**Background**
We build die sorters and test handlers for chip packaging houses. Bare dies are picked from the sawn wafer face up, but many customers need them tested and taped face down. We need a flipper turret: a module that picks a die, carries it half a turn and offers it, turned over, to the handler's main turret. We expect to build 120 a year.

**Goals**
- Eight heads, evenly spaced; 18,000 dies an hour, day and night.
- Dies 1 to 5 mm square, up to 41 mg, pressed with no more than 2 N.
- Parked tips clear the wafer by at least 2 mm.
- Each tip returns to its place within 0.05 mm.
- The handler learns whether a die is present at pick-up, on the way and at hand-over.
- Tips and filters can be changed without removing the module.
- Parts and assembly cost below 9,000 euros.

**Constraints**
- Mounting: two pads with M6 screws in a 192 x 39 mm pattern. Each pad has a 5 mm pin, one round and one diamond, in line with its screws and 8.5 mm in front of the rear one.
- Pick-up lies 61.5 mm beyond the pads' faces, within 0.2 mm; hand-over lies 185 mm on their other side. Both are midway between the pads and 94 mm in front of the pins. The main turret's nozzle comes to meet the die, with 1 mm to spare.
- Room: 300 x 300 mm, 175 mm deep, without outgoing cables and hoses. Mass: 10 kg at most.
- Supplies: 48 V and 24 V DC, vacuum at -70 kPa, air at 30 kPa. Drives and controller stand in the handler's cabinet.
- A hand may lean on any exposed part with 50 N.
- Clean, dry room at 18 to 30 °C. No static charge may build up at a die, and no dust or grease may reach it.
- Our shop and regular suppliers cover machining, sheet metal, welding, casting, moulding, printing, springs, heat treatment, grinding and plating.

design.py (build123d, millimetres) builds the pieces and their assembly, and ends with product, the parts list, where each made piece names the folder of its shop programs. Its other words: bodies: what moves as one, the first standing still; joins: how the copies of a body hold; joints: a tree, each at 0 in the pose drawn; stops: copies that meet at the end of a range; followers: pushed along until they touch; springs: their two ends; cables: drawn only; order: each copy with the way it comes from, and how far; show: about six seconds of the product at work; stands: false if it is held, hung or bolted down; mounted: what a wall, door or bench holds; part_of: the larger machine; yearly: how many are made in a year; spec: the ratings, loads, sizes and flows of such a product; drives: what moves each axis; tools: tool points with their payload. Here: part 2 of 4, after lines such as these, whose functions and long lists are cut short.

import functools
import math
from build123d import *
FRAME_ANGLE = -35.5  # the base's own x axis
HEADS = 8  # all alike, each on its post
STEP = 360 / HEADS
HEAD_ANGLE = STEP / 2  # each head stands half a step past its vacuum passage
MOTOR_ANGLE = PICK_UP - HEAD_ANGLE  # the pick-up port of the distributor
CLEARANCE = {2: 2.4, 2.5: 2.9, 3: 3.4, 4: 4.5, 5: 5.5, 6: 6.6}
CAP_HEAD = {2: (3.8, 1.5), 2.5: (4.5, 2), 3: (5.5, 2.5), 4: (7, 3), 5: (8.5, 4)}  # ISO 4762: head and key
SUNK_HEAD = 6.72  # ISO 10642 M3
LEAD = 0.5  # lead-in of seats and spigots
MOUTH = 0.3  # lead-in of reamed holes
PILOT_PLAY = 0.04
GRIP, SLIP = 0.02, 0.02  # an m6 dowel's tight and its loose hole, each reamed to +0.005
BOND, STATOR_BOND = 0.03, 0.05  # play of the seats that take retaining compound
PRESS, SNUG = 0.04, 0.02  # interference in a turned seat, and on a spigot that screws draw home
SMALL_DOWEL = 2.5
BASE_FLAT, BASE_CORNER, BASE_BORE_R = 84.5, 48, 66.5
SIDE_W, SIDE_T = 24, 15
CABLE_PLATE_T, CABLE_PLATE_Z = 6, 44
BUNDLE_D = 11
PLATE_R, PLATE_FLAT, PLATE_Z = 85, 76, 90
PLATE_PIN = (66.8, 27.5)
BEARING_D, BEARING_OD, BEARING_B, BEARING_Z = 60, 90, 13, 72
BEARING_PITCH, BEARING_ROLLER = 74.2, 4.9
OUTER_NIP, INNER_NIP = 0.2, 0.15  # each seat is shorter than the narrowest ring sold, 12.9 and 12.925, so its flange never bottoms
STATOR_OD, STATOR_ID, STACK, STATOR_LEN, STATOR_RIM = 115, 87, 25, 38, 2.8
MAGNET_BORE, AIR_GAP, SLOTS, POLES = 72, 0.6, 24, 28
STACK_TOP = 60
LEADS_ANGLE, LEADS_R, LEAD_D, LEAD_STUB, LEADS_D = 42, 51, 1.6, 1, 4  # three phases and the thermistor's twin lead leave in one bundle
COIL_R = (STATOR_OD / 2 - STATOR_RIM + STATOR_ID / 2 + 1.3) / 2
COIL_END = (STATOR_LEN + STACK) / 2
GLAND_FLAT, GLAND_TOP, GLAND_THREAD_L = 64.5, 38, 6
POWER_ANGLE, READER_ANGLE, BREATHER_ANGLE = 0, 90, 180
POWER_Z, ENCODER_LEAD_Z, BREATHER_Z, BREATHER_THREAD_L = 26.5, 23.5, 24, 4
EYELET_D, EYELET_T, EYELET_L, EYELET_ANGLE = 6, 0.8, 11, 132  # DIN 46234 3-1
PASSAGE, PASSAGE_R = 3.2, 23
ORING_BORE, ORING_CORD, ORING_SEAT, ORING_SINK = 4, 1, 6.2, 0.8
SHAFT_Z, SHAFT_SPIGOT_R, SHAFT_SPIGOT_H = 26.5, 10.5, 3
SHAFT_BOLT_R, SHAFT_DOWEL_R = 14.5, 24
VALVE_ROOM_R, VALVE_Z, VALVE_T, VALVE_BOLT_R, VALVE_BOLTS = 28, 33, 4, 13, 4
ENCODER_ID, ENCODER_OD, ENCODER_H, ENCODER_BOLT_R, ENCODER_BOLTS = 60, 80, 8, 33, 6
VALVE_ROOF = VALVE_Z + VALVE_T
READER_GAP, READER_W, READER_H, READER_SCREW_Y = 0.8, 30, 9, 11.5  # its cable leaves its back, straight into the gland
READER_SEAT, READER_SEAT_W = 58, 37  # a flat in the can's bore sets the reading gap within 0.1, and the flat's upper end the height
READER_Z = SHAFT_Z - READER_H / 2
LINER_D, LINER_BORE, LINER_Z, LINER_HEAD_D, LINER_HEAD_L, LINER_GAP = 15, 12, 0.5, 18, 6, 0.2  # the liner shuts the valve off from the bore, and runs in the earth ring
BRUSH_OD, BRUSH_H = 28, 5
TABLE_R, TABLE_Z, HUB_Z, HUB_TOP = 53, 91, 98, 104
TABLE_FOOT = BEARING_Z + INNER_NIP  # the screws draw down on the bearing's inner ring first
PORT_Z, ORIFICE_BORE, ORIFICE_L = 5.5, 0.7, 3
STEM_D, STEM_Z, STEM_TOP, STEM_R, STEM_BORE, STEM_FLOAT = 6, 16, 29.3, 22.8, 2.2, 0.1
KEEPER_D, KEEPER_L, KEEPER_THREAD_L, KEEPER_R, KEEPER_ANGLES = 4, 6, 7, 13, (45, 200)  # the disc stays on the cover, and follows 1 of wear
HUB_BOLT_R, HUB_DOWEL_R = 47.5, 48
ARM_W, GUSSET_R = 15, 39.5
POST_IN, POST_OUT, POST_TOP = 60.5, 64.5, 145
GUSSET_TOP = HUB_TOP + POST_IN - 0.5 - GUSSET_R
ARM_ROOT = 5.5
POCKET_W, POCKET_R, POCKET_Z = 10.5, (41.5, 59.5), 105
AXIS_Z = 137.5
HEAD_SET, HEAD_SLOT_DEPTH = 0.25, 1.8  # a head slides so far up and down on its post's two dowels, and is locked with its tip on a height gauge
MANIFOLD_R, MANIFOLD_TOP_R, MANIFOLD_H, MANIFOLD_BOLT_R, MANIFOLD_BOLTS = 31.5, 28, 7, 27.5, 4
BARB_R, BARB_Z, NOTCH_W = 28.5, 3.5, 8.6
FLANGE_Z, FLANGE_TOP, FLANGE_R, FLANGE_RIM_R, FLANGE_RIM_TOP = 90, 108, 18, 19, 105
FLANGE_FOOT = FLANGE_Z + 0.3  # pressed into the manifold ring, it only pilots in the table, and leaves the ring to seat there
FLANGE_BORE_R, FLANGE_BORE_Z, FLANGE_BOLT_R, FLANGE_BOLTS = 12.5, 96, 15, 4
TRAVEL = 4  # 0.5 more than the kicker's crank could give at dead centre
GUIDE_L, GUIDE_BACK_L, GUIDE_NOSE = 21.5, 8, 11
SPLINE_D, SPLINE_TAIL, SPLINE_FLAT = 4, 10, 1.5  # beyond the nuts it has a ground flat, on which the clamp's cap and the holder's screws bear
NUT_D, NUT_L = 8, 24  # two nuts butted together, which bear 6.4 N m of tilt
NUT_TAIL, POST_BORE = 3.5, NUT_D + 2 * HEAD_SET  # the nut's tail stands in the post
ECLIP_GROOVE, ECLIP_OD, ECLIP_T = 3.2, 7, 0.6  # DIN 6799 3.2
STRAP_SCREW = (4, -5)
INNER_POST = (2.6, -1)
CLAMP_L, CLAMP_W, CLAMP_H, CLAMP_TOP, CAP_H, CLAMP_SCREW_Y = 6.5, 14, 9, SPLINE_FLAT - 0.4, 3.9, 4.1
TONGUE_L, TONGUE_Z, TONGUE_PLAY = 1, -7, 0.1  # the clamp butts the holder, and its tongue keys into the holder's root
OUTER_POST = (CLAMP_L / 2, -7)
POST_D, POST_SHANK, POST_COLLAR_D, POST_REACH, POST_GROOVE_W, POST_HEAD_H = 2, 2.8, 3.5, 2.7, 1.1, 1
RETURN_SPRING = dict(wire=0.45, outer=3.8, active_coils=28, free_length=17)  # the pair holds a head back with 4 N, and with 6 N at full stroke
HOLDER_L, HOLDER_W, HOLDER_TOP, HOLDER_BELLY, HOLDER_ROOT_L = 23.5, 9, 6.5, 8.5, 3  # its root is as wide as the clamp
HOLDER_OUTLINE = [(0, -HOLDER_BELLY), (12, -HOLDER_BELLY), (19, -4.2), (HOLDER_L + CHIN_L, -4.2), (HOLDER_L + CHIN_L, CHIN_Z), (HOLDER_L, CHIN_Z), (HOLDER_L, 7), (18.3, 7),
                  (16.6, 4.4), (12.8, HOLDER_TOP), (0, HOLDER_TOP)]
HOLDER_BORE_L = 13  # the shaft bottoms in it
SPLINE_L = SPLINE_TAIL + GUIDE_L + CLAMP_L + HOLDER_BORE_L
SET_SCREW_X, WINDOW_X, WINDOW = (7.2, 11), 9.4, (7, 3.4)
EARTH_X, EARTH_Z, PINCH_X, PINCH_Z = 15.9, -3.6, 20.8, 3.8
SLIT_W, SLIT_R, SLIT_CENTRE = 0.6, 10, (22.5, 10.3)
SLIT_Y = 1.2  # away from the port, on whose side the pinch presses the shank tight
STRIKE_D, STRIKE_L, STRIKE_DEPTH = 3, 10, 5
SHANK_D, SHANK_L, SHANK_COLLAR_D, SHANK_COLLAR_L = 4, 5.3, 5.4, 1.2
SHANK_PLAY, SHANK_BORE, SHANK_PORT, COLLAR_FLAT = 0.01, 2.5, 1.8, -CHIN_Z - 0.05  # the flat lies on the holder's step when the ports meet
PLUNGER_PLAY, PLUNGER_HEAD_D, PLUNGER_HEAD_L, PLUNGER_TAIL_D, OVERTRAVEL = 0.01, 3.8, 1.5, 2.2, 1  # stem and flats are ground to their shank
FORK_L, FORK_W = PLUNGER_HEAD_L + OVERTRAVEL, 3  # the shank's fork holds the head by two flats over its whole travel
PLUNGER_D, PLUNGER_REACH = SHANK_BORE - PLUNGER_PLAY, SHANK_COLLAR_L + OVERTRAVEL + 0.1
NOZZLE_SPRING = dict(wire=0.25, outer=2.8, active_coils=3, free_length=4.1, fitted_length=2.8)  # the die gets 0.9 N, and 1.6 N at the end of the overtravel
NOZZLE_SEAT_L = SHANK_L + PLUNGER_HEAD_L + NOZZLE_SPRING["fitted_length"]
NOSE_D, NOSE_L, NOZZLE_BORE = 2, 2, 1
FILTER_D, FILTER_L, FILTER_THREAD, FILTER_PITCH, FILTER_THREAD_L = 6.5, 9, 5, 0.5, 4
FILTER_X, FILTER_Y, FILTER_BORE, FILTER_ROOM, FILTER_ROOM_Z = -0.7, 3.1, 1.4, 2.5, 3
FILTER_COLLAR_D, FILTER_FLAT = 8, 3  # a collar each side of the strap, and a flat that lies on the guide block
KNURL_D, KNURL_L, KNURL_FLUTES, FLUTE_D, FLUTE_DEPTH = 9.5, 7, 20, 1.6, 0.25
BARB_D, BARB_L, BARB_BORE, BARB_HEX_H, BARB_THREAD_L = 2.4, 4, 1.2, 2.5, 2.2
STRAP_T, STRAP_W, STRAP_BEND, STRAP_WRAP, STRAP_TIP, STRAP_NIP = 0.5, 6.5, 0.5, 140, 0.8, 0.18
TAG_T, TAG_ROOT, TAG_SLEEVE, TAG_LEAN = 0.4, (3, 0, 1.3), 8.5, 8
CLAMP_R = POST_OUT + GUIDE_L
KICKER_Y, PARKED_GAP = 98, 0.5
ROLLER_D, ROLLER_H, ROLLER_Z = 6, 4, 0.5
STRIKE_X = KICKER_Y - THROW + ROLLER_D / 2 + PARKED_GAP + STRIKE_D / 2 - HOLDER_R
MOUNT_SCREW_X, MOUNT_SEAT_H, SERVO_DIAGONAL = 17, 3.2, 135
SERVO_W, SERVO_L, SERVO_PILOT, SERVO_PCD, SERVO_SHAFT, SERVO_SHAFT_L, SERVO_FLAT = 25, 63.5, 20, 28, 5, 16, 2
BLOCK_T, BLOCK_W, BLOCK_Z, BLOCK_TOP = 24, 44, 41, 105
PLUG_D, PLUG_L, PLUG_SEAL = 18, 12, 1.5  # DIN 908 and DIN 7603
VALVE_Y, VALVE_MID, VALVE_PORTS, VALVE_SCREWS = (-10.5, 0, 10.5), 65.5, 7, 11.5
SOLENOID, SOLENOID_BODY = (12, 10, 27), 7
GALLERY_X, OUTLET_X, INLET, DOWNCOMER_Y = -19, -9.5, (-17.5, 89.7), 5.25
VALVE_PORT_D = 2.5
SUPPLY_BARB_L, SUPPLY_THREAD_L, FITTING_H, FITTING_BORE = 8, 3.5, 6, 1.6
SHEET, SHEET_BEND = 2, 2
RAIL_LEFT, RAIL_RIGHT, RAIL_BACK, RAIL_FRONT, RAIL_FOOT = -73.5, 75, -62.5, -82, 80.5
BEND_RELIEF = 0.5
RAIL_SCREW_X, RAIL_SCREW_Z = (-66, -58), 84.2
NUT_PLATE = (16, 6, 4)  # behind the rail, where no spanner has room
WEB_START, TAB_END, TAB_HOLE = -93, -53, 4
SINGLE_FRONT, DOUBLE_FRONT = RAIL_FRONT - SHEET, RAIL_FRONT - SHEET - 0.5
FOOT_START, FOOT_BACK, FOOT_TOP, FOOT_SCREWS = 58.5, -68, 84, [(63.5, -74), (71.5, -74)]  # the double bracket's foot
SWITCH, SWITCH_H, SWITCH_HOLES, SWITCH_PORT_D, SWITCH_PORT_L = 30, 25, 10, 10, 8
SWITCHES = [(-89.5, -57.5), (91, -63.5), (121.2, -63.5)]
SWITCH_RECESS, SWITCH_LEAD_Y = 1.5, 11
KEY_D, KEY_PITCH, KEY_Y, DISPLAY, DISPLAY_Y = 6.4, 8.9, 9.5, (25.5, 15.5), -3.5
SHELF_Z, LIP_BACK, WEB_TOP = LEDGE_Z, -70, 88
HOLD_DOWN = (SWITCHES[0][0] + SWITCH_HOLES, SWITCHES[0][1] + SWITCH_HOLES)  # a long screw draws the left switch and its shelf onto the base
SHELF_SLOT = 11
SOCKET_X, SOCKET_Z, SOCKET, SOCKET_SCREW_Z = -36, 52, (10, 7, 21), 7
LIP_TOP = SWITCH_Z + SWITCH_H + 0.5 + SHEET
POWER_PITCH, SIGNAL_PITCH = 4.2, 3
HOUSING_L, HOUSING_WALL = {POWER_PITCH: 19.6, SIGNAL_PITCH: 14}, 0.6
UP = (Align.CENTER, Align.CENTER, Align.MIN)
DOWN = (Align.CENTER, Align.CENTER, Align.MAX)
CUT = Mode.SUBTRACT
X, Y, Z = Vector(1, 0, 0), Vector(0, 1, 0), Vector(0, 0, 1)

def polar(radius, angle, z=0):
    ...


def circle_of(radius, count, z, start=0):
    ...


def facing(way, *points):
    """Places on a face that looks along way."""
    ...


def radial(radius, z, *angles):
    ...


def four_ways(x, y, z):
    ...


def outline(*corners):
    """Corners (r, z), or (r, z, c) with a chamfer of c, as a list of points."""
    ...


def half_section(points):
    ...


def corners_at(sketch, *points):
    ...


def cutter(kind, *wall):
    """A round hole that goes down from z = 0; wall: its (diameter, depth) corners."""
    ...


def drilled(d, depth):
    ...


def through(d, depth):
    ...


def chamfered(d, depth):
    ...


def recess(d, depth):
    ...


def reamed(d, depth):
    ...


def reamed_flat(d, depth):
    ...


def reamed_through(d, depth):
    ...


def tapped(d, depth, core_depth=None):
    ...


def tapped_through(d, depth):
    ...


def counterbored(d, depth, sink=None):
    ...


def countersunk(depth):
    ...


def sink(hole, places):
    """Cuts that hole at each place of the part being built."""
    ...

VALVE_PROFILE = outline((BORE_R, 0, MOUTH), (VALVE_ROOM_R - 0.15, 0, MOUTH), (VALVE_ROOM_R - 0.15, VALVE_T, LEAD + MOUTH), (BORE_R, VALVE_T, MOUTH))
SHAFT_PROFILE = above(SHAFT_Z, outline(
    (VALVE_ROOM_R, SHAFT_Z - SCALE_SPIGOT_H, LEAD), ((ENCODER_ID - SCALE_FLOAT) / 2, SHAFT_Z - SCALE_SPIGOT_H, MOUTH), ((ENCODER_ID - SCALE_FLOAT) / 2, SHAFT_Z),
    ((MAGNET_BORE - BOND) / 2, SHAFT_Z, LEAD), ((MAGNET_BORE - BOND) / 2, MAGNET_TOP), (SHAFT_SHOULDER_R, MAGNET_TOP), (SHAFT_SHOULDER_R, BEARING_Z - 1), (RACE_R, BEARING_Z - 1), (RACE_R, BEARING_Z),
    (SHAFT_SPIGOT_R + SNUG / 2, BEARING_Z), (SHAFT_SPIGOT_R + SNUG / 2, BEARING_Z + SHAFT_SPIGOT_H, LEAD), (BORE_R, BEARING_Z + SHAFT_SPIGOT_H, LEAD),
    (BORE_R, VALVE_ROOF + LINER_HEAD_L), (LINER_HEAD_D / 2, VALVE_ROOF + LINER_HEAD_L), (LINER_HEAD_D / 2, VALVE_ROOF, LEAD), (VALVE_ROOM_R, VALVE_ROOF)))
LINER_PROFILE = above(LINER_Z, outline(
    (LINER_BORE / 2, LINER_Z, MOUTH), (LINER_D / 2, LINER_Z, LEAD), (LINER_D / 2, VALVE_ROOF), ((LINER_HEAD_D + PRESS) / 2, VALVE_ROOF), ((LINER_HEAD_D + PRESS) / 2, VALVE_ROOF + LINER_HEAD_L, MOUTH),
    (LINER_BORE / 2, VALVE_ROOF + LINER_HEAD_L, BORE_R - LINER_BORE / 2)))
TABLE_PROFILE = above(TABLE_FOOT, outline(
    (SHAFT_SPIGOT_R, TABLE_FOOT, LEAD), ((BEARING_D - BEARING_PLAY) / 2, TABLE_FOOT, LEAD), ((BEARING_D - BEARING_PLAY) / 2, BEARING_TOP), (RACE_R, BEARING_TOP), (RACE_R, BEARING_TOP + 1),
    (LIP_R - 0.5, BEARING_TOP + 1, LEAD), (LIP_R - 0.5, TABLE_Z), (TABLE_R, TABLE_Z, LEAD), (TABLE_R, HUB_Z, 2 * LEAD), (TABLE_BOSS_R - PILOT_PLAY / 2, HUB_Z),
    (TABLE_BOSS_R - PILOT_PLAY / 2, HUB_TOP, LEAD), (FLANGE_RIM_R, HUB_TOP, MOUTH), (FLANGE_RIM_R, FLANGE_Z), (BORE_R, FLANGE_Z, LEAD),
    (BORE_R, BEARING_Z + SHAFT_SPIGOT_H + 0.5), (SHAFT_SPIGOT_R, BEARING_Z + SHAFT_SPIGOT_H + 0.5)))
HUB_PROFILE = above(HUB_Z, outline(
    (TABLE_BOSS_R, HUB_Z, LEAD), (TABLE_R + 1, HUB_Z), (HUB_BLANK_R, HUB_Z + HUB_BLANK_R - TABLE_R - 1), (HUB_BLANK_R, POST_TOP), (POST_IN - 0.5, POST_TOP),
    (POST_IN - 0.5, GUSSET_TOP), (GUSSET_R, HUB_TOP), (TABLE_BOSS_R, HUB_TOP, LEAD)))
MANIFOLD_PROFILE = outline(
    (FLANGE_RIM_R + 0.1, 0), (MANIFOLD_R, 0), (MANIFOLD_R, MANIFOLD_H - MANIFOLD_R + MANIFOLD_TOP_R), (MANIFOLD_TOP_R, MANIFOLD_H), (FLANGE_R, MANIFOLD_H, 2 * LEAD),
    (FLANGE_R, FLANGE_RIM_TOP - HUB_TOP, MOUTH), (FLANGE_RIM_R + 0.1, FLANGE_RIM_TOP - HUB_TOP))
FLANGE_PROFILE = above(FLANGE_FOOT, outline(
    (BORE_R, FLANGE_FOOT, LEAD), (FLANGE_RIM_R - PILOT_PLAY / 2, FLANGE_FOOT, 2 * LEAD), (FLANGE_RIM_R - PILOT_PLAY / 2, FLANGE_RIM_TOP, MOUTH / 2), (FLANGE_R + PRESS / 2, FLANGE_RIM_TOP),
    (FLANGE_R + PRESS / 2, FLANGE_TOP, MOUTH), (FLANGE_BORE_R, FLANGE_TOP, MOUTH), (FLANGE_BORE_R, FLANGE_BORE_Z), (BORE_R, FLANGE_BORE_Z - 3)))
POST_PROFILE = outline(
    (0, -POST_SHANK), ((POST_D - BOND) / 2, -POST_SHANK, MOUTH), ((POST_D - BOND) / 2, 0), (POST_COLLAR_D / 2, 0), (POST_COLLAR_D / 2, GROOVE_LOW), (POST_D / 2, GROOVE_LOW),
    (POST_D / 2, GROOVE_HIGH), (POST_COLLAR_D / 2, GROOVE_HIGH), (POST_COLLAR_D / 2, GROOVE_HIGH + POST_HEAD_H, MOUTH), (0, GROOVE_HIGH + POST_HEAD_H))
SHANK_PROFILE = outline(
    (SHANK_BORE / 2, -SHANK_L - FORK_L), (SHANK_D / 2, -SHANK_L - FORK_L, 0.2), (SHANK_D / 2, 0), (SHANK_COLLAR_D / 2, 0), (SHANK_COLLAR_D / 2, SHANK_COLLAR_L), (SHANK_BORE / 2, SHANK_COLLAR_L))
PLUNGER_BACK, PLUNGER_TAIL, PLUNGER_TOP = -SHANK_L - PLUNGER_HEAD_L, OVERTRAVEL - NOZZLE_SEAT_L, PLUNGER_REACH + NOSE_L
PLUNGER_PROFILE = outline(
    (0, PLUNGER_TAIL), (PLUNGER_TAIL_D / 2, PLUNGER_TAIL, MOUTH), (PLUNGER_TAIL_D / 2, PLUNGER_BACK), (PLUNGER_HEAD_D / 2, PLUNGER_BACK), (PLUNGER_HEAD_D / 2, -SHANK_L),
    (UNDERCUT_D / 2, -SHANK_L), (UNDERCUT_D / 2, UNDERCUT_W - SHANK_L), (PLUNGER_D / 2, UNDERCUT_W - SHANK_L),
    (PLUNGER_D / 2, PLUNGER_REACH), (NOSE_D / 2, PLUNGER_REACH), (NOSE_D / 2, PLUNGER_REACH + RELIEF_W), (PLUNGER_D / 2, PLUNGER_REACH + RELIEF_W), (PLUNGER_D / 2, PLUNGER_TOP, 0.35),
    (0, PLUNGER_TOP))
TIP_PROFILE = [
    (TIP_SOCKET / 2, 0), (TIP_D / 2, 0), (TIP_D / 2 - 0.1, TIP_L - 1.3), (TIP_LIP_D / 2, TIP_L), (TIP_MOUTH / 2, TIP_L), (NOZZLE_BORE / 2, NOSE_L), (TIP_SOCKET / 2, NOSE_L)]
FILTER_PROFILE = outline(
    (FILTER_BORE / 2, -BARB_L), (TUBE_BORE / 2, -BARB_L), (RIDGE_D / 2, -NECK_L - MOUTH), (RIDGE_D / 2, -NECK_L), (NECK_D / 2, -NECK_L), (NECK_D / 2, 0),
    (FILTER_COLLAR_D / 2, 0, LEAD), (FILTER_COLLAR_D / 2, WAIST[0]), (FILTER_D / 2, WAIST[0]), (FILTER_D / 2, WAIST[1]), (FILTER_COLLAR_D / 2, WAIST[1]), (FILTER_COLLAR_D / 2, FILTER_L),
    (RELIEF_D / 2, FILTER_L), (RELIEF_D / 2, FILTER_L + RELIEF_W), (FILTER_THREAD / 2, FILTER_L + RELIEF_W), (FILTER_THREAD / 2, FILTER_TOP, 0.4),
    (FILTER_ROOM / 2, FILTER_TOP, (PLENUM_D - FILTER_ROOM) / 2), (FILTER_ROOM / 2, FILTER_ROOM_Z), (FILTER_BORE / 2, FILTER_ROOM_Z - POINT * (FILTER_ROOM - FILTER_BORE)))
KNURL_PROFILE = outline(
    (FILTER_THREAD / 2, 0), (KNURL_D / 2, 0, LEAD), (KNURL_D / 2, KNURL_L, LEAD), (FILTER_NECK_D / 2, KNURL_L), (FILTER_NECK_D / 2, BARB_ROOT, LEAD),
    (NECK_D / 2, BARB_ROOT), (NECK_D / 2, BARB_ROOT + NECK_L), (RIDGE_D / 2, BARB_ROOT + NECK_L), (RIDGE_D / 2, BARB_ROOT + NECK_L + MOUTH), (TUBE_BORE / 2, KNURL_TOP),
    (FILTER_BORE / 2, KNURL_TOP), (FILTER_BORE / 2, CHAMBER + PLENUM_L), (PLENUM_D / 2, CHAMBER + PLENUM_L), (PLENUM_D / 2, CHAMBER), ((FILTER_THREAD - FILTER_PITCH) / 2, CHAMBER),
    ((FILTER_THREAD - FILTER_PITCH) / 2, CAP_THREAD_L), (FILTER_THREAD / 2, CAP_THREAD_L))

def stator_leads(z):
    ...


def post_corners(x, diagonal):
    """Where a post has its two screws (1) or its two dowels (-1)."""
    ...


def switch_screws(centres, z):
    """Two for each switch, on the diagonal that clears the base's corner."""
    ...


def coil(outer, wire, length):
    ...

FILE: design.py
def folded(points):
    """The section of a sheet whose outer face runs anticlockwise through points, with a bend at each inner one."""
    corners = [Vector(*p) for p in points]
    lefts = [Z.cross((b - a).normalized()) * SHEET for a, b in zip(corners, corners[1:])]
    inner = [corners[0] + lefts[0], *(c + a + b for c, a, b in zip(corners[1:], lefts, lefts[1:])), corners[-1] + lefts[-1]]
    with BuildSketch() as section:
        Polygon(*((p.X, p.Y) for p in corners + inner[::-1]), align=None)
        fillet(corners_at(section, *points[1:-1]), SHEET_BEND + SHEET)
        fillet(corners_at(section, *((p.X, p.Y) for p in inner[1:-1])), SHEET_BEND)
    return section.sketch


def make_switch_rail():
    top, foot = SHEET, RAIL_FOOT - PLATE_Z
    with BuildPart() as rail:
        extrude(Plane.YZ.offset(RAIL_LEFT) * folded([(RAIL_BACK, top), (RAIL_FRONT, top), (RAIL_FRONT, foot)]), amount=RAIL_RIGHT - RAIL_LEFT, dir=X)
        sink(through(CLEARANCE[3], SHEET), [(s * PLATE_PIN[1], -PLATE_PIN[0], top) for s in (1, -1)])
        sink(through(CLEARANCE[3], SHEET), facing(-Y, *((x, RAIL_FRONT, RAIL_SCREW_Z - PLATE_Z) for x in RAIL_SCREW_X)))
    return rail.part


def shelf_ends(centres):
    """Left, right and rear edge of the shelf under those switches."""
    return centres[0][0] - SWITCH / 2, centres[-1][0] + SWITCH / 2, centres[0][1] + SWITCH / 2


def port_slots(centres):
    """Each switch slides in from behind on its port."""
    with BuildSketch() as slots:
        with Locations(*((x, y + SWITCH / 2) for x, y in centres)):
            SlotCenterToCenter(SWITCH, SHELF_SLOT, rotation=90)
    return slots.sketch


def make_single_bracket():
    """Its shelf lies on the base's ledge, and its tab is bolted to the rail."""
    left, right, rear = shelf_ends(SWITCHES[:1])
    top = WEB_TOP - SHELF_Z
    with BuildPart() as bracket:
        extrude(Plane.YZ.offset(left) * folded([(SINGLE_FRONT, top), (SINGLE_FRONT, 0), (rear, 0)]), amount=right - left, dir=X)
        with Locations((WEB_START, rear - SWITCH, 0)):
            Box(SWITCH, SWITCH, top, align=(Align.MAX, Align.MAX, Align.MIN), mode=CUT)
        with Locations((right, SINGLE_FRONT, top)):
            Box(TAB_END - right, SHEET, top - SHEET - SHEET_BEND - BEND_RELIEF, align=(Align.MIN, Align.MIN, Align.MAX))
        extrude(port_slots(SWITCHES[:1]), amount=SHEET, mode=CUT)
        sink(through(CLEARANCE[3], SHEET), [*switch_screws(SWITCHES[:1], SHEET), (*HOLD_DOWN, SHEET)])
        sink(through(TAB_HOLE, SHEET), facing(-Y, *((x, SINGLE_FRONT, RAIL_SCREW_Z - SHELF_Z) for x in RAIL_SCREW_X)))
    return bracket.part


def make_nut_plate():
    with BuildPart() as plate:
        Box(*NUT_PLATE, align=UP)
        sink(tapped_through(3, NUT_PLATE[2]), [(x - sum(RAIL_SCREW_X) / 2, 0, NUT_PLATE[2]) for x in RAIL_SCREW_X])
    return plate.part


def make_double_bracket():
    """A channel round two switches, with an angle foot that is screwed to the base under the rail."""
    left, right, rear = shelf_ends(SWITCHES[1:])
    top = LIP_TOP - SHELF_Z
    with BuildPart() as bracket:
        extrude(Plane.YZ.offset(left) * folded([(LIP_BACK, top), (DOUBLE_FRONT, top), (DOUBLE_FRONT, 0), (rear, 0)]), amount=right - left, dir=X)
        extrude(Plane.YZ.offset(FOOT_START) * folded([(DOUBLE_FRONT, FOOT_TOP - SHELF_Z), (DOUBLE_FRONT, 0), (FOOT_BACK, 0)]), amount=left - FOOT_START, dir=X)
        extrude(port_slots(SWITCHES[1:]), amount=SHEET, mode=CUT)
        sink(through(CLEARANCE[3], SHEET), switch_screws(SWITCHES[1:], SHEET))
        sink(through(CLEARANCE[4], SHEET), [(x, y, SHEET) for x, y in FOOT_SCREWS])
    return bracket.part


# ---- Rotor
def make_rotating_disc():
    with BuildPart() as disc:
        revolve(half_section(VALVE_PROFILE), Axis.Z)
        sink(chamfered(PASSAGE, VALVE_T), facing(-Z, *circle_of(PASSAGE_R, HEADS, 0)))
        sink(countersunk(VALVE_T), facing(-Z, *circle_of(VALVE_BOLT_R, VALVE_BOLTS, 0)))
        sink(through(SMALL_DOWEL + 0.2, VALVE_T), [polar(VALVE_BOLT_R, STEP, VALVE_T)])
    return disc.part


def make_rotor_shaft():
    top, roof = BEARING_Z - SHAFT_Z, VALVE_ROOF - SHAFT_Z
    with BuildPart() as shaft:
        revolve(half_section(SHAFT_PROFILE), Axis.Z)
        sink(through(PASSAGE, top - roof), circle_of(PASSAGE_R, HEADS, top))
        sink(recess(ORING_SEAT, ORING_SINK - INNER_NIP), circle_of(PASSAGE_R, HEADS, top))
        sink(recess(ORING_SEAT, ORING_SINK), facing(-Z, *circle_of(PASSAGE_R, HEADS, roof)))
        sink(tapped(4, 8), circle_of(SHAFT_BOLT_R, HEADS, top, HEAD_ANGLE))
        sink(reamed(SMALL_DOWEL - GRIP, 5), [polar(SHAFT_DOWEL_R, HEAD_ANGLE, top), *facing(-Z, polar(VALVE_BOLT_R, STEP, roof))])
        sink(tapped(3, 7), facing(-Z, *circle_of(VALVE_BOLT_R, VALVE_BOLTS, roof)))
        sink(tapped(2.5, 6), facing(-Z, *circle_of(ENCODER_BOLT_R, ENCODER_BOLTS, 0)))
    return shaft.part


def make_bore_liner():
    with BuildPart() as liner:
        revolve(half_section(LINER_PROFILE), Axis.Z)
    return liner.part


def make_rotor_table():
    top, seat, floor = HUB_TOP - TABLE_FOOT, HUB_Z - TABLE_FOOT, FLANGE_Z - TABLE_FOOT
    with BuildPart() as table:
        revolve(half_section(TABLE_PROFILE), Axis.Z)
        sink(through(PASSAGE, top), circle_of(PASSAGE_R, HEADS, top))
        sink(recess(ORING_SEAT, ORING_SINK), circle_of(PASSAGE_R, HEADS, top))
        sink(counterbored(4, floor), circle_of(SHAFT_BOLT_R, HEADS, floor, HEAD_ANGLE))
        sink(tapped_through(4, HUB_Z - TABLE_Z), circle_of(HUB_BOLT_R, HEADS, seat))
        sink(tapped(3, 7), circle_of(MANIFOLD_BOLT_R, MANIFOLD_BOLTS, top, HEAD_ANGLE))
        sink(reamed(SMALL_DOWEL - GRIP, 5), [polar(HUB_DOWEL_R, HEAD_ANGLE, seat)])
        sink(drilled(SMALL_DOWEL + 0.1, 5), facing(-Z, polar(SHAFT_DOWEL_R, HEAD_ANGLE)))  # the spigot centres the shaft; the dowel only lines up the passages
    return table.part


def make_hub():
    """Its arms lie along its own axes."""
    height = POST_TOP - HUB_Z
    with BuildPart() as hub:
        revolve(half_section(HUB_PROFILE), Axis.Z)
        with BuildSketch() as star:
            Circle(TABLE_R)
            with PolarLocations(0, HEADS // 2, angular_range=180):
                Rectangle(2 * POST_OUT, ARM_W)
            fillet([v for v in star.vertices() if math.hypot(v.X, v.Y) < TABLE_R + 1], ARM_ROOT)
        extrude(amount=height, mode=Mode.INTERSECT)
        with BuildSketch(Plane.XY.offset(HUB_TOP - HUB_Z)):
            Circle(POST_OUT + 5)
            Circle(GUSSET_R - 1, mode=CUT)
            with PolarLocations(0, HEADS // 2, angular_range=180):
                Rectangle(2 * POST_OUT + 2, ARM_W, mode=CUT)
        extrude(amount=height, mode=CUT)
        with BuildSketch(Plane.XY.offset(GUSSET_TOP - HUB_Z)):
            RegularPolygon(POST_IN, HEADS, major_radius=False, rotation=STEP / 2)
        extrude(amount=height, mode=CUT)
        with BuildSketch(Plane.XY.offset(POCKET_Z - HUB_Z)):
            with PolarLocations(sum(POCKET_R) / 2, HEADS):
                SlotOverall(POCKET_R[1] - POCKET_R[0], POCKET_W)
        extrude(amount=height, mode=CUT)
        sink(through(CLEARANCE[4], HUB_TOP - HUB_Z), circle_of(HUB_BOLT_R, HEADS, HUB_TOP - HUB_Z, -HEAD_ANGLE))
        sink(reamed(SMALL_DOWEL + SLIP, 5), facing(-Z, (HUB_DOWEL_R, 0, 0)))
        for k in range(HEADS):
            post, wall = Rot(0, 0, k * STEP) * Pos(POST_OUT, 0, AXIS_Z - HUB_Z), POST_OUT - POST_IN
            sink(through(POST_BORE, wall), [post * p for p in facing(X, (0, 0, 0))])
            sink(through(2.5 + 2 * HEAD_SET, wall), [post * p for p in facing(X, *post_corners(0, 1))])
            sink(reamed_through(SMALL_DOWEL - GRIP, wall), [post * p for p in facing(X, *post_corners(0, -1))])
    return hub.part


def make_manifold_ring():
    with BuildPart() as ring:
        revolve(half_section(MANIFOLD_PROFILE), Axis.Z)
        with BuildSketch():
            with PolarLocations(BARB_R + 5, HEADS):
                RectangleRounded(10, NOTCH_W, 1.6)
        extrude(amount=MANIFOLD_H, mode=CUT)
        sink(tapped(3, 3.5, BARB_R - PASSAGE_R + 0.5), radial(BARB_R, BARB_Z, *(k * STEP for k in range(HEADS))))
        sink(drilled(STEM_BORE, BARB_Z), facing(-Z, *circle_of(PASSAGE_R, HEADS, 0)))
        sink(counterbored(3, MANIFOLD_H), circle_of(MANIFOLD_BOLT_R, MANIFOLD_BOLTS, MANIFOLD_H, HEAD_ANGLE))
    return ring.part


def make_centre_flange():
    with BuildPart() as flange:
        revolve(half_section(FLANGE_PROFILE), Axis.Z)
        sink(tapped(3, 6), circle_of(FLANGE_BOLT_R, FLANGE_BOLTS, FLANGE_TOP - FLANGE_FOOT))
    return flange.part


# ---- Head
def make_guide_block():
    half = ARM_W / 2
    with BuildPart() as block:
        Box(GUIDE_BACK_L, ARM_W, ARM_W, align=(Align.MIN, Align.CENTER, Align.CENTER))
        with BuildSketch(Plane.YZ):
            RectangleRounded(GUIDE_NOSE, GUIDE_NOSE, 1.5)
        extrude(amount=GUIDE_L)
        with BuildSketch(Plane.YZ):
            with Locations(*(corner[1:] for corner in post_corners(0, -1))):
                SlotCenterToCenter(2 * HEAD_SET, SMALL_DOWEL + SLIP, rotation=90)
        extrude(amount=HEAD_SLOT_DEPTH, mode=CUT)
        chamfer(block.edges(Select.LAST).group_by(Axis.X)[0], MOUTH)
        sink(reamed_flat(NUT_D + BOND, NUT_L - NUT_TAIL), facing(-X, (0, 0, 0)))
        sink(through(CLEARANCE[4], GUIDE_L - NUT_L + NUT_TAIL), facing(X, (GUIDE_L, 0, 0)))
        sink(tapped(2.5, 4.8), facing(-X, *post_corners(0, 1)))
        sink(tapped(2.5, 4.8, 5.5), [(*STRAP_SCREW, half)])
        for s in (1, -1):
            sink(reamed_through(POST_D, half - NUT_D / 2 + 0.6), facing(s * Y, (INNER_POST[0], s * half, INNER_POST[1])))
    return block.part


def clamp_half(low, high):
    with BuildSketch() as section:
        with Locations((0, low)):
            Rectangle(CLAMP_W, high - low, align=(Align.CENTER, Align.MIN))
        chamfer(section.vertices(), LEAD)
    return Plane.YZ * section.sketch


def make_spring_clamp():
    with BuildPart() as clamp:
        extrude(clamp_half(-CLAMP_H, CLAMP_TOP), amount=CLAMP_L + TONGUE_L, dir=X)
        with BuildSketch(Plane.YZ):
            with Locations((0, SPLINE_D / 2)):
                SlotCenterToCenter(SPLINE_D, SPLINE_D, rotation=90)
        extrude(amount=CLAMP_L, mode=CUT)
        with Locations((CLAMP_L, 0, TONGUE_Z - TONGUE_PLAY)):
            Box(TONGUE_L, CLAMP_W, 2 * CLAMP_H, align=(Align.MIN, Align.CENTER, Align.MIN), mode=CUT)
        sink(tapped(2, 5.6, 6.2), [(CLAMP_L / 2, s * CLAMP_SCREW_Y, CLAMP_TOP) for s in (1, -1)])
        for s in (1, -1):
            sink(reamed(POST_D, POST_SHANK + 0.7), facing(s * Y, (OUTER_POST[0], s * CLAMP_W / 2, OUTER_POST[1])))
    return clamp.part


def make_clamp_cap():
    """It lies on the shaft's flat."""
    with BuildPart() as cap:
        extrude(clamp_half(SPLINE_FLAT, CAP_H), amount=CLAMP_L, dir=X)
        sink(through(CLEARANCE[2], CAP_H - SPLINE_FLAT), [(CLAMP_L / 2, s * CLAMP_SCREW_Y, CAP_H) for s in (1, -1)])
    return cap.part

def make_holder():
    half = HOLDER_W / 2
    with BuildPart() as holder:
        with BuildSketch(Plane.XZ) as side:
            Polygon(*HOLDER_OUTLINE, align=None)
            fillet(corners_at(side, HOLDER_OUTLINE[1], HOLDER_OUTLINE[2], HOLDER_OUTLINE[8]), 1.6)
            fillet(corners_at(side, HOLDER_OUTLINE[3], *HOLDER_OUTLINE[6:8]), 1)
            with Locations((WINDOW_X, 0)):
                RectangleRounded(*WINDOW, 1.3, mode=CUT)
        extrude(amount=half, both=True)
        with Locations((0, 0, -HOLDER_BELLY)):
            Box(HOLDER_ROOT_L, CLAMP_W, HOLDER_BELLY + HOLDER_TOP, align=(Align.MIN, Align.CENTER, Align.MIN))
            Box(TONGUE_L + TONGUE_PLAY, CLAMP_W, HOLDER_BELLY + TONGUE_Z, align=(Align.MIN, Align.CENTER, Align.MIN), mode=CUT)
        sink(reamed_flat(SPLINE_D + SLIP, HOLDER_BORE_L), facing(-X, (0, 0, 0)))
        sink(reamed_flat(SHANK_D + SHANK_PLAY, NOZZLE_SEAT_L), facing(X, (HOLDER_L, 0, 0)))
        sink(reamed_flat(STRIKE_D - GRIP, STRIKE_DEPTH + 0.5), facing(-Z, (STRIKE_X, 0, -HOLDER_BELLY)))  # its flat floor keeps a wall under the shaft's bore
        sink(tapped_through(2, HOLDER_TOP - WINDOW[1] / 2), [(x, 0, HOLDER_TOP) for x in SET_SCREW_X])
        sink(tapped(2, 3.4), facing(-Y, (EARTH_X, -half, EARTH_Z)))
        sink(tapped(3, 3, 4.2), facing(-Y, (PINCH_X, -half, 0)))
        sink(tapped_through(2, half + SLIT_Y), facing(-Y, (PINCH_X, -half, PINCH_Z)))
        sink(through(CLEARANCE[2], half - SLIT_Y), facing(Y, (PINCH_X, half, PINCH_Z)))
        with BuildSketch(Plane.XZ.offset(-SLIT_Y)):
            with Locations((SLIT_CENTRE[0] + SLIT_R / 2, SLIT_CENTRE[1])):
                SlotCenterToCenter(SLIT_R, 2 * SLIT_R)
        extrude(amount=SLIT_W / 2, both=True, mode=CUT)
    return holder.part


def make_nozzle_shank():
    """The sleeve in which the plunger slides; its origin lies under its collar."""
    with BuildPart() as shank:
        revolve(half_section(SHANK_PROFILE), Axis.Z)
        with Locations((COLLAR_FLAT, 0, 0)):
            Box(SHANK_D, SHANK_COLLAR_D, SHANK_COLLAR_L, align=(Align.MIN, Align.CENTER, Align.MIN), mode=CUT)
        with Locations((0, 0, -SHANK_L)):
            Box(FORK_W, SHANK_COLLAR_D, FORK_L, align=DOWN, mode=CUT)
        sink(through(SHANK_PORT, SHANK_D / 2), facing(-Y, (0, -SHANK_D / 2, PINCH_X - HOLDER_L)))
    return shank.part


def make_nozzle_plunger():
    """Its head stops on the shank and its tail on the holder; its side port stays in the shank's, so the vacuum doesn't push it."""
    port = PINCH_X - HOLDER_L + OVERTRAVEL / 2
    with BuildPart() as plunger:
        revolve(half_section(PLUNGER_PROFILE), Axis.Z)
        with Locations(*(Rot(0, 0, angle) * Pos((FORK_W - PLUNGER_PLAY) / 2, 0, PLUNGER_BACK) for angle in (0, 180))):
            Box(PLUNGER_HEAD_D, PLUNGER_HEAD_D, PLUNGER_HEAD_L, align=(Align.MIN, Align.CENTER, Align.MIN), mode=CUT)
        sink(drilled(NOZZLE_BORE, PLUNGER_TOP - port + 0.7), [(0, 0, PLUNGER_TOP)])
        sink(through(NOZZLE_BORE, PLUNGER_D / 2 - 0.2), facing(-Y, (0, -PLUNGER_D / 2, port)))
    return plunger.part


def make_nozzle_spring():
    return coil(NOZZLE_SPRING["outer"], NOZZLE_SPRING["wire"], NOZZLE_SPRING["fitted_length"])


def make_tip():
    with BuildPart() as tip:
        revolve(half_section(TIP_PROFILE), Axis.Z)
    return tip.part


def make_spring_post():
    with BuildPart() as post:
        revolve(half_section(POST_PROFILE), Axis.Z)
    return post.part


def spring_ends(side):
    """The middles of the two posts' grooves, in the head's coordinates."""
    return (Vector(POST_OUT + INNER_POST[0], side * (ARM_W / 2 + POST_REACH), INNER_POST[1]),
            Vector(CLAMP_R + OUTER_POST[0], side * (CLAMP_W / 2 + POST_REACH), OUTER_POST[1]))


SPRING_FITTED = round((spring_ends(1)[1] - spring_ends(1)[0]).length, 1)


def make_return_spring():
    return coil(RETURN_SPRING["outer"], RETURN_SPRING["wire"], SPRING_FITTED)


def make_filter_body():
    with BuildPart() as body:
        revolve(half_section(FILTER_PROFILE), Axis.Z)
        with Locations((FILTER_FLAT, 0, 0)):
            Box(FILTER_D, FILTER_COLLAR_D, FILTER_L, align=(Align.MIN, Align.CENTER, Align.MIN), mode=CUT)
    return body.part


def make_filter_cap():
    with BuildPart() as cap:
        revolve(half_section(KNURL_PROFILE), Axis.Z)
        with PolarLocations((KNURL_D + FLUTE_D) / 2 - FLUTE_DEPTH, KNURL_FLUTES):
            Cylinder(FLUTE_D / 2, KNURL_L, align=UP, mode=CUT)
    return cap.part


def make_filter_strap():
    """Its origin lies under its screw."""
    loop, knee = FILTER_D / 2 + STRAP_T / 2, STRAP_BEND + STRAP_T / 2
    middle, tail = FILTER_Y - STRAP_SCREW[1], -ARM_W / 2 - STRAP_SCREW[1]
    end = Vector(middle, FILTER_FLAT - STRAP_NIP) + polar(loop, 180 - STRAP_WRAP)
    with BuildPart() as strap:
        with BuildLine(Plane.YZ) as path:
            Line((tail, STRAP_T / 2), (middle - loop - knee, STRAP_T / 2))
            CenterArc((middle - loop - knee, STRAP_T / 2 + knee), knee, -90, 90)
            Line((middle - loop, STRAP_T / 2 + knee), (middle - loop, FILTER_FLAT - STRAP_NIP))
            CenterArc((middle, FILTER_FLAT - STRAP_NIP), loop, 180, -STRAP_WRAP)
            Line(tuple(end)[:2], tuple(end + polar(STRAP_TIP, 90 - STRAP_WRAP))[:2])
        with BuildSketch(Plane.XZ.offset(-tail)):
            Rectangle(STRAP_W, STRAP_T, align=(Align.CENTER, Align.MIN))
        sweep(path=path.line)
        sink(through(CLEARANCE[2.5], STRAP_T), [(0, 0, STRAP_T)])
    return strap.part


# ---- Standard parts
def key_socket(across, top, depth):
    with BuildSketch(Plane.XY.offset(top)) as socket:
        RegularPolygon(across / 2, 6, major_radius=False)
    extrude(socket.sketch, amount=-depth, mode=CUT)


@functools.cache
def make_cap_screw(d, length):
    head, key = CAP_HEAD[d]
    with BuildPart() as screw:
        revolve(half_section(outline((0, -length), (d / 2, -length, 0.12 * d), (d / 2, 0), (head / 2, 0), (head / 2, d, 0.1 * d), (0, d))), Axis.Z)
        key_socket(key, d, 0.55 * d)
    return screw.part


def make_sunk_screw(length):
    with BuildPart() as screw:
        revolve(half_section(outline((0, -length), (1.5, -length, 0.3), (1.5, 1.5 - SUNK_HEAD / 2), (SUNK_HEAD / 2, 0), (0, 0))), Axis.Z)
        key_socket(2, 0, 1.3)
    return screw.part


def make_set_screw(d, length, key):
    with BuildPart() as screw:
        revolve(half_section(outline((0, -length), (d / 2, -length, 0.12 * d), (d / 2, 0), (0, 0))), Axis.Z)
        key_socket(key, 0, 0.38 * length)
    return screw.part


def make_shoulder_screw():
    head, top = CAP_HEAD[KEEPER_D][0] / 2, KEEPER_L + 3
    with BuildPart() as screw:
        revolve(half_section(outline((0, -KEEPER_THREAD_L), (1.5, -KEEPER_THREAD_L, MOUTH), (1.5, -1.5), (1.1, -1.5), (1.1, 0), (KEEPER_D / 2, 0, 0.1), (KEEPER_D / 2, KEEPER_L),
                                     (head, KEEPER_L), (head, top, MOUTH), (0, top))), Axis.Z)
        key_socket(2, top, 1.5)
    return screw.part


def make_grease_nipple():
    with BuildPart() as nipple:
        add(barb_stud(4, 4, 5, 2.5))
        sink(cutter("funnel", (4, 0), (1.5, 1.2), (1.5, 6.5)), [(0, 0, 2.5)])
    return nipple.part


def make_dowel(d, length):
    with BuildPart() as pin:
        revolve(half_section(outline((0, 0), (d / 2, 0, d / 10), (d / 2, length, d / 10), (0, length))), Axis.Z)
    return pin.part


def make_ring(bore, outside, thickness):
    with BuildPart() as ring:
        Cylinder(outside / 2, thickness, align=UP)
        if bore:
            Cylinder(bore / 2, thickness, align=UP, mode=CUT)
    return ring.part


def make_o_ring(bore):
    with BuildPart() as ring:
        Torus((bore + ORING_CORD) / 2, ORING_CORD / 2)
    return ring.part


def make_e_clip():
    with BuildPart() as clip:
        with BuildSketch():
            Circle(ECLIP_OD / 2)
            Circle(ECLIP_GROOVE / 2, mode=CUT)
            Rectangle(ECLIP_OD, 0.84 * ECLIP_GROOVE, align=(Align.MIN, Align.CENTER), mode=CUT)
        extrude(amount=ECLIP_T)
    return clip.part


# ---- Bought units
def make_bearing_outer():
    p, h, c, rim = BEARING_PITCH / 2 + 0.25, BEARING_ROLLER * 0.707, BEARING_B / 2, BEARING_OD / 2
    lip = p - 0.45
    with BuildPart() as ring:  # a seal at each face, and a grease groove round the middle
        revolve(half_section(outline((lip, 0), (rim, 0, 0.65), (rim, c - 1), (rim - 0.6, c), (rim, c + 1), (rim, BEARING_B, 0.65), (lip, BEARING_B), (p, BEARING_B - 1),
                                     (p, c + h), (p + h, c), (p, c - h), (p, 1))), Axis.Z)
    return ring.part


def make_bearing_inner():
    p, h, c = BEARING_PITCH / 2, BEARING_ROLLER * 0.707, BEARING_B / 2
    with BuildPart() as ring:
        revolve(half_section(outline((BEARING_D / 2, 0, 0.65), (p - 0.25, 0), (p - 0.25, c - h), (p, c - h), (p + h, c), (p, c + h), (p - 0.25, c + h),
                                     (p - 0.25, BEARING_B), (BEARING_D / 2, BEARING_B, 0.65))), Axis.Z)
    return ring.part


def make_stator_stack():
    with BuildPart() as stack:
        add(make_ring(STATOR_ID, STATOR_OD, STACK))
        with PolarLocations(STATOR_ID / 2, SLOTS):
            Box(2.4, 1.2, STACK, align=UP, mode=CUT)
    return stack.part


def make_stator_windings():
    tall, outer, inner = COIL_END - STACK, STATOR_OD / 2 - STATOR_RIM, STATOR_ID / 2 + 1.3
    with BuildPart() as windings:
        for root, end in ((0, -tall), (STACK, COIL_END)):
            revolve(half_section(outline((inner, root), (outer, root), (outer, end, 0.3 * tall), (inner, end, 0.3 * tall))), Axis.Z)
            with Locations((0, 0, end)):
                with PolarLocations(COIL_R, SLOTS):
                    Box(outer - inner + 2, 1.3, 1.5 * tall, mode=CUT)
    return windings.part


def make_stator_leads():
    with BuildPart() as leads:
        with Locations(*stator_leads(COIL_END)):
            Cylinder(LEAD_D / 2, LEAD_STUB, align=UP)
    return leads.part


def make_magnet_ring():
    outer = STATOR_ID / 2 - AIR_GAP
    with BuildPart() as rotor:
        with Locations((0, 0, -2)):
            add(make_ring(MAGNET_BORE, 2 * outer, STACK + 4))
            with PolarLocations(outer, POLES):
                Box((outer - MAGNET_BORE / 2) * 1.1, 0.5, STACK + 4, align=UP, mode=CUT)
    return rotor.part


def make_encoder_ring():
    with BuildPart() as ring:
        revolve(half_section(outline((ENCODER_ID / 2, 0), (ENCODER_OD / 2, 0), (ENCODER_OD / 2, ENCODER_H), (ENCODER_ID / 2, ENCODER_H, LEAD))), Axis.Z)
        sink(cutter("counterbored", (5, 0), (5, 3), (CLEARANCE[2.5], 3), (CLEARANCE[2.5], ENCODER_H)), facing(-Z, *circle_of(ENCODER_BOLT_R, ENCODER_BOLTS, 0)))
    return ring.part


def make_read_head():
    with BuildPart() as reader:
        with Locations((READER_SEAT, 0, 0)):
            Box(READER_SEAT - ENCODER_OD / 2 - READER_GAP, READER_W, READER_H, align=(Align.MAX, Align.CENTER, Align.CENTER))
        fillet(reader.edges().filter_by(Axis.Z), 1.5)
        sink(recess(3, 7), facing(X, *((READER_SEAT, s * READER_SCREW_Y, 0) for s in (1, -1))))
    return reader.part


def make_earth_ring():
    bore, middle = LINER_D / 2 + 1.5, BRUSH_H / 2
    with BuildPart() as ring:
        revolve(half_section(outline((bore, 0), (BRUSH_OD / 2, 0, MOUTH), (BRUSH_OD / 2, BRUSH_H, LEAD), (bore, BRUSH_H), (bore, middle + 0.3), (LINER_D / 2, middle), (bore, middle - 0.3))), Axis.Z)
    return ring.part


def make_spline_nut():
    bore = SPLINE_D / 2 + 0.02
    with BuildPart() as nut:
        for z in (0, NUT_L / 2):
            revolve(half_section(outline((bore, z), (NUT_D / 2, z, MOUTH), (NUT_D / 2, z + NUT_L / 2, MOUTH), (bore, z + NUT_L / 2))), Axis.Z)
    return nut.part


def make_spline_shaft():
    r, groove = SPLINE_D / 2, SPLINE_TAIL - NUT_TAIL - TRAVEL
    with BuildPart() as shaft:
        revolve(half_section(outline((0, 0), (r, 0, 0.2), (r, groove - ECLIP_T - 0.05), (ECLIP_GROOVE / 2, groove - ECLIP_T - 0.05), (ECLIP_GROOVE / 2, groove), (r, groove),
                                     (r, SPLINE_L, LEAD), (0, SPLINE_L))), Axis.Z)
        with Locations(*((0, s * (r + 0.3), groove + 1) for s in (1, -1))):
            Cylinder(0.6, SPLINE_L, align=UP, mode=CUT)  # the balls' tracks
        with Locations((-SPLINE_FLAT, 0, SPLINE_TAIL + GUIDE_L - 0.5)):
            Box(r, SPLINE_D, SPLINE_L, align=(Align.MAX, Align.CENTER, Align.MIN), mode=CUT)
    return shaft.part


def make_servo_case():
    with BuildPart() as case:
        with BuildSketch():
            RectangleRounded(SERVO_W, SERVO_W, 2)
        extrude(amount=-SERVO_L)
        add(make_ring(0, SERVO_PILOT - PILOT_PLAY, 2.5))
        sink(recess(SERVO_SHAFT + 0.1, 20), [(0, 0, 2.5)])
        sink(recess(3, 7), circle_of(SERVO_PCD / 2, 2, 0, SERVO_DIAGONAL))
    return case.part


def make_servo_shaft():
    with BuildPart() as shaft:
        revolve(half_section(outline((0, -17), (SERVO_SHAFT / 2 - 0.01, -17), (SERVO_SHAFT / 2 - 0.01, SERVO_SHAFT_L, LEAD), (0, SERVO_SHAFT_L))), Axis.Z)
        with Locations((SERVO_FLAT, 0, SERVO_SHAFT_L)):
            Box(2, SERVO_SHAFT, 10, align=(Align.MIN, Align.CENTER, Align.MAX), mode=CUT)
    return shaft.part


def make_cam_follower():
    top = ROLLER_Z + ROLLER_H
    with BuildPart() as follower:
        revolve(half_section(outline((0, -5.5), (1.5, -5.5, MOUTH), (1.5, 0), (2.4, 0), (2.4, ROLLER_Z), (ROLLER_D / 2, ROLLER_Z, 0.2), (ROLLER_D / 2, top, 0.2), (2.4, top),
                                     (2.4, top + 0.5), (0, top + 0.5))), Axis.Z)
        key_socket(1.5, top + 0.5, 1.5)
    return follower.part


def barb_stud(thread, length, across, height):
    with BuildPart() as stud:
        revolve(half_section(outline((0, -length), (thread / 2, -length, 0.1 * thread), (thread / 2, 0), (0, 0))), Axis.Z)
        with BuildSketch():
            RegularPolygon(across / 2, 6, major_radius=False, rotation=30)
        extrude(amount=height)
    return stud.part


def barb_tail(d, length):
    with BuildPart() as tail:
        revolve(half_section([(0, 0), (0.42 * d, 0), (0.42 * d, length / 2), (d / 2, length / 2), (0.38 * d, length), (0, length)]), Axis.Z)
    return tail.part


def make_head_barb():
    with BuildPart() as barb:
        add(barb_stud(3, BARB_THREAD_L, 4.5, BARB_HEX_H))
        with Locations((0, 0, BARB_HEX_H)):
            add(barb_tail(BARB_D, BARB_L))
        Cylinder(BARB_BORE / 2, 20, mode=CUT)
    return barb.part


def make_supply_barb():
    with BuildPart() as barb:
        add(barb_stud(5, SUPPLY_THREAD_L, 7, 3))
        with Locations((0, 0, 3)):
            add(barb_tail(3.2, SUPPLY_BARB_L - 3))
        Cylinder(0.9, 30, mode=CUT)
    return barb.part


def port_fitting(ways):
    with BuildPart() as fitting:
        add(barb_stud(5, SUPPLY_THREAD_L, 7, 3))
        with Locations((0, 0, FITTING_H)):
            Box(6, 6, 6)
        sink(recess(1.8, 10.4), facing(-Z, (0, 0, -SUPPLY_THREAD_L)))
        for way in ways:
            with Locations(*facing(way, way * 3 + Z * FITTING_H)):
                add(barb_tail(3.2, SUPPLY_BARB_L - 3))
            sink(through(FITTING_BORE, SUPPLY_BARB_L), facing(way, way * SUPPLY_BARB_L + Z * FITTING_H))
    return fitting.part


def make_port_tee():
    return port_fitting([Y, -Y])


def make_port_elbow():
    return port_fitting([-Y])


def make_orifice():
    with BuildPart() as orifice:
        revolve(half_section(outline((ORIFICE_BORE / 2, 0), ((FITTING_BORE + SNUG) / 2, 0), ((FITTING_BORE + SNUG) / 2, -ORIFICE_L, 0.2), (ORIFICE_BORE / 2, -ORIFICE_L))), Axis.Z)
    return orifice.part


def make_breather():
    with BuildPart() as breather:
        add(barb_stud(5, BREATHER_THREAD_L, 8, 3.5))
        revolve(half_section(outline((0, 3.5), (3.5, 3.5), (3.5, 6, 1), (0, 6))), Axis.Z)  # its sintered cap
        sink(recess(3, BREATHER_THREAD_L + 4.5), facing(-Z, (0, 0, -BREATHER_THREAD_L)))
    return breather.part


def make_gland(thread, across, height, cable):
    bore, dome = thread / 2 - 2.5, across / 2 - 0.4
    with BuildPart() as gland:
        revolve(half_section(outline((bore, -GLAND_THREAD_L), (thread / 2, -GLAND_THREAD_L, 0.7), (thread / 2, 0), (thread / 2, 7), (dome, 7), (dome, height, 2.5),
                                     (cable / 2, height), (cable / 2, 7), (bore, 7))), Axis.Z)
        for z, tall in ((0, 5), (7, height - 13)):
            with BuildSketch(Plane.XY.offset(z)):
                RegularPolygon(across / 2, 6, major_radius=False)
                Circle(thread / 2 - 0.5, mode=CUT)
            extrude(amount=tall)
    return gland.part


def make_earth_eyelet():
    with BuildPart() as eyelet:
        add(make_ring(3.2, EYELET_D, EYELET_T))
        with Locations((2, 0, 0)):
            Box(EYELET_L - 6, 2 * LEAD_D, EYELET_T, align=(Align.MIN, Align.CENTER, Align.MIN))
        with Locations(*facing(-X, (EYELET_L, 0, LEAD_D + 0.1))):
            Cylinder(LEAD_D, 5, align=UP)  # its barrel
    return eyelet.part


def make_earth_terminal():
    with BuildPart() as terminal:
        add(make_ring(2.7, 5, TAG_T))
        with Locations((2, 0, 0)):
            Box(3, 1.8, TAG_T, align=(Align.MIN, Align.CENTER, Align.MIN))
        with Locations(*facing(X, (4, 0, 1))):
            Cylinder(1.2, 11, align=UP)
    return terminal.part


def make_earth_tag():
    with BuildPart() as tag:
        add(make_ring(2.2, 4.2, TAG_T))
        with Locations((1.5, 0, 0)):
            Box(2.5, 1.6, TAG_T, align=(Align.MIN, Align.CENTER, Align.MIN))
        with Locations(Pos(TAG_ROOT) * Rot(0, 90 - TAG_LEAN, 0)):
            Cone(1.3, 0.9, TAG_SLEEVE, align=UP)  # its sleeve
    return tag.part


def make_solenoid_valve():
    """It stands on its ports, which lie along its own x axis."""
    high, wide, long = SOLENOID
    with BuildPart() as valve:
        Box(long, wide, SOLENOID_BODY, align=UP)
        with Locations((0, 0, SOLENOID_BODY)):
            Box(2 * VALVE_SCREWS - 6, wide, high - SOLENOID_BODY, align=UP)  # coil
        sink(through(CLEARANCE[2], SOLENOID_BODY), [(s * VALVE_SCREWS, 0, SOLENOID_BODY) for s in (1, -1)])
        sink(recess(VALVE_PORT_D, 2), facing(-Z, *((s * VALVE_PORTS, 0, 0) for s in (1, 0, -1))))
    return valve.part


def make_filter_plug():
    with BuildPart() as plug:
        revolve(half_section(outline((0, -PLUG_L), (PLUG_D / 2, -PLUG_L, 1), (PLUG_D / 2, -2.25), (7.8, -2.25), (7.8, 0), (11.5, 0), (11.5, 4, LEAD), (0, 4))), Axis.Z)
        key_socket(8, 4, 7.5)
    return plug.part


def make_switch_case():
    with BuildPart() as case:
        with BuildSketch():
            RectangleRounded(SWITCH, SWITCH, 2.5)
        extrude(amount=SWITCH_H)
        chamfer(case.edges().group_by(Axis.Z)[-1], 0.6)
        Cylinder(SWITCH_PORT_D / 2, SWITCH_PORT_L, align=DOWN)
        with BuildSketch(Plane.XY.offset(SWITCH_H)):
            with Locations((0, DISPLAY_Y)):
                RectangleRounded(*DISPLAY, 1)
            with Locations(*((k * KEY_PITCH, KEY_Y) for k in (-1, 0, 1))):
                Circle(KEY_D / 2)
        extrude(amount=-SWITCH_RECESS, mode=CUT)
        sink(recess(5, 6), facing(-Z, (0, 0, -SWITCH_PORT_L)))
        sink(recess(3, 6), facing(-Z, *four_ways(SWITCH_HOLES, SWITCH_HOLES, 0)))
    return case.part


def make_switch_bezel():
    with BuildPart() as bezel:
        with BuildSketch():
            RectangleRounded(*DISPLAY, 1)
            Rectangle(DISPLAY[0] - 3.5, DISPLAY[1] - 3.5, mode=CUT)
        extrude(amount=1.7)
    return bezel.part


def make_switch_display():
    with BuildPart() as display:
        Box(DISPLAY[0] - 3.5, DISPLAY[1] - 3.5, 1, align=UP)
    return display.part


def make_switch_key():
    with BuildPart() as key:
        Cylinder(KEY_D / 2, 2.3, align=UP)
        fillet(key.edges().sort_by(Axis.Z)[-1], 0.6)
    return key.part


def make_p_clip(d, band, width, reach, screw):
    knee = 1.6
    loop, upper, end = d / 2 + band / 2, 1.5 * band + 0.2, reach + width / 2
    fall = math.asin((loop + band / 2 - upper - knee) / (loop + knee))
    bend, deg = (loop + knee) * math.cos(fall), math.degrees(fall)
    with BuildPart() as clip:
        with BuildLine(Plane.XZ) as path:
            Line((end, band / 2), (0, band / 2))
            CenterArc((0, loop + band / 2), loop, -90, -270 - deg)
            CenterArc((bend, upper + knee), knee, 180 - deg, 90 + deg)
            Line((bend, upper), (end, upper))
        with BuildSketch(Plane(origin=(end, 0, band / 2), x_dir=Y, z_dir=-X)):
            Rectangle(width, band)
        sweep(path=path.line)
        sink(through(1.1 * screw, 5), [(reach, 0, 5)])
        fillet(clip.edges().filter_by(Axis.Z).group_by(Axis.X)[-1], 0.4 * width)
    return clip.part


def make_cable_tie():
    with BuildPart() as tie:
        add(make_ring(BUNDLE_D, BUNDLE_D + 2, 2.5))
        with Locations((BUNDLE_D / 2 + 0.5, 0, 1.25)):
            Box(3.6, 5, 4.7, align=(Align.MIN, Align.CENTER, Align.CENTER))
    return tie.part


def make_plug(columns, pitch):
    """A keyed plug with two rows of contacts; its cables come in at its origin."""
    length, width, height = HOUSING_L[pitch], columns * pitch + 2 * HOUSING_WALL, 2 * (pitch + HOUSING_WALL)
    with BuildPart() as plug:
        Box(length, width, height, align=(Align.MIN, Align.CENTER, Align.CENTER))
        fillet(plug.edges().filter_by(Axis.X), 1)
        with Locations((length, 0, height / 2)):
            Box(length / 2, pitch, 1, align=(Align.MAX, Align.CENTER, Align.MIN))  # its key
        with BuildSketch(Plane.YZ.offset(length)):
            with GridLocations(pitch, pitch, columns, 2):
                Rectangle(pitch - 2 * HOUSING_WALL, pitch - 2 * HOUSING_WALL)
        extrude(amount=-length / 3, mode=CUT)
    return plug.part


def make_sensor_socket():
    """Its cables come in below; its back lies on y = 0."""
    wide, deep, high = SOCKET
    with BuildPart() as socket:
        Box(wide, deep, high, align=(Align.CENTER, Align.MAX, Align.MIN))
        fillet(socket.edges().filter_by(Axis.Z), 1.5)
        with Locations((0, -deep, high)):
            Box(4, 1.2, high / 2, align=(Align.CENTER, Align.MAX, Align.MAX))  # its latch
        sink(recess(4.5, 6), [(-1.5, -deep / 2, high)])
        sink(counterbored(3, deep), facing(-Y, (0, -deep, SOCKET_SCREW_Z)))
    return socket.part


# ---- Places
FRAME = Rot(0, 0, FRAME_ANGLE)
MOTOR = FRAME * Rot(0, 0, MOTOR_ANGLE)
STATOR = MOTOR * Rot(0, 0, LEADS_ANGLE + 180 / SLOTS) * Pos(0, 0, STACK_TOP) * Rot(180, 0, 0)
HEAD = [Rot(0, 0, HEAD_ANGLE + k * STEP) * Pos(0, 0, AXIS_Z) for k in range(HEADS)]
KICKER = FRAME * Pos(0, KICKER_Y, 0)
BLOCK = FRAME * Pos(-BASE_FLAT, 0, 0)
SIDE = {s: FRAME * Pos(s * BASE_FLAT, BASE_CORNER, 0) for s in (1, -1)}
OUTWARD = Rot(0, 90, 0)
OVER = Rot(180, 0, 0)
PLATE_FACE = SIDE_W + CABLE_PLATE_T
PLUGS_APART = POWER_PITCH + SIGNAL_PITCH + 2 * HOUSING_WALL + 0.5
LOOM_PLUG, KICKER_PLUG = (FRAME * Pos(111, 27, HOUSING_L[pitch]) * Rot(0, 0, -62) * OUTWARD * Pos(0, s * PLUGS_APART / 2, 0) * Rot(-90 * s, 0, 0)
                          for s, pitch in ((-1, POWER_PITCH), (1, SIGNAL_PITCH)))
BUNDLE = FRAME * Location(Plane(origin=(-168, -27, 25), z_dir=(-4, -2, -3), x_dir=(-1, 2, 0)))
VALVE_PLUG, ENCODER_PLUG_Y = FRAME * Pos(-222, -48, SIGNAL_PITCH + HOUSING_WALL) * Rot(0, 0, 180), 16
INLET_ELBOW = BLOCK * Pos(INLET[0], BLOCK_W / 2, INLET[1]) * Rot(-90, 0, 140)
SENSOR_SOCKET = FRAME * Pos(SOCKET_X, -BASE_FLAT, SOCKET_Z)
READER = MOTOR * Rot(0, 0, READER_ANGLE) * Pos(0, 0, READER_Z)
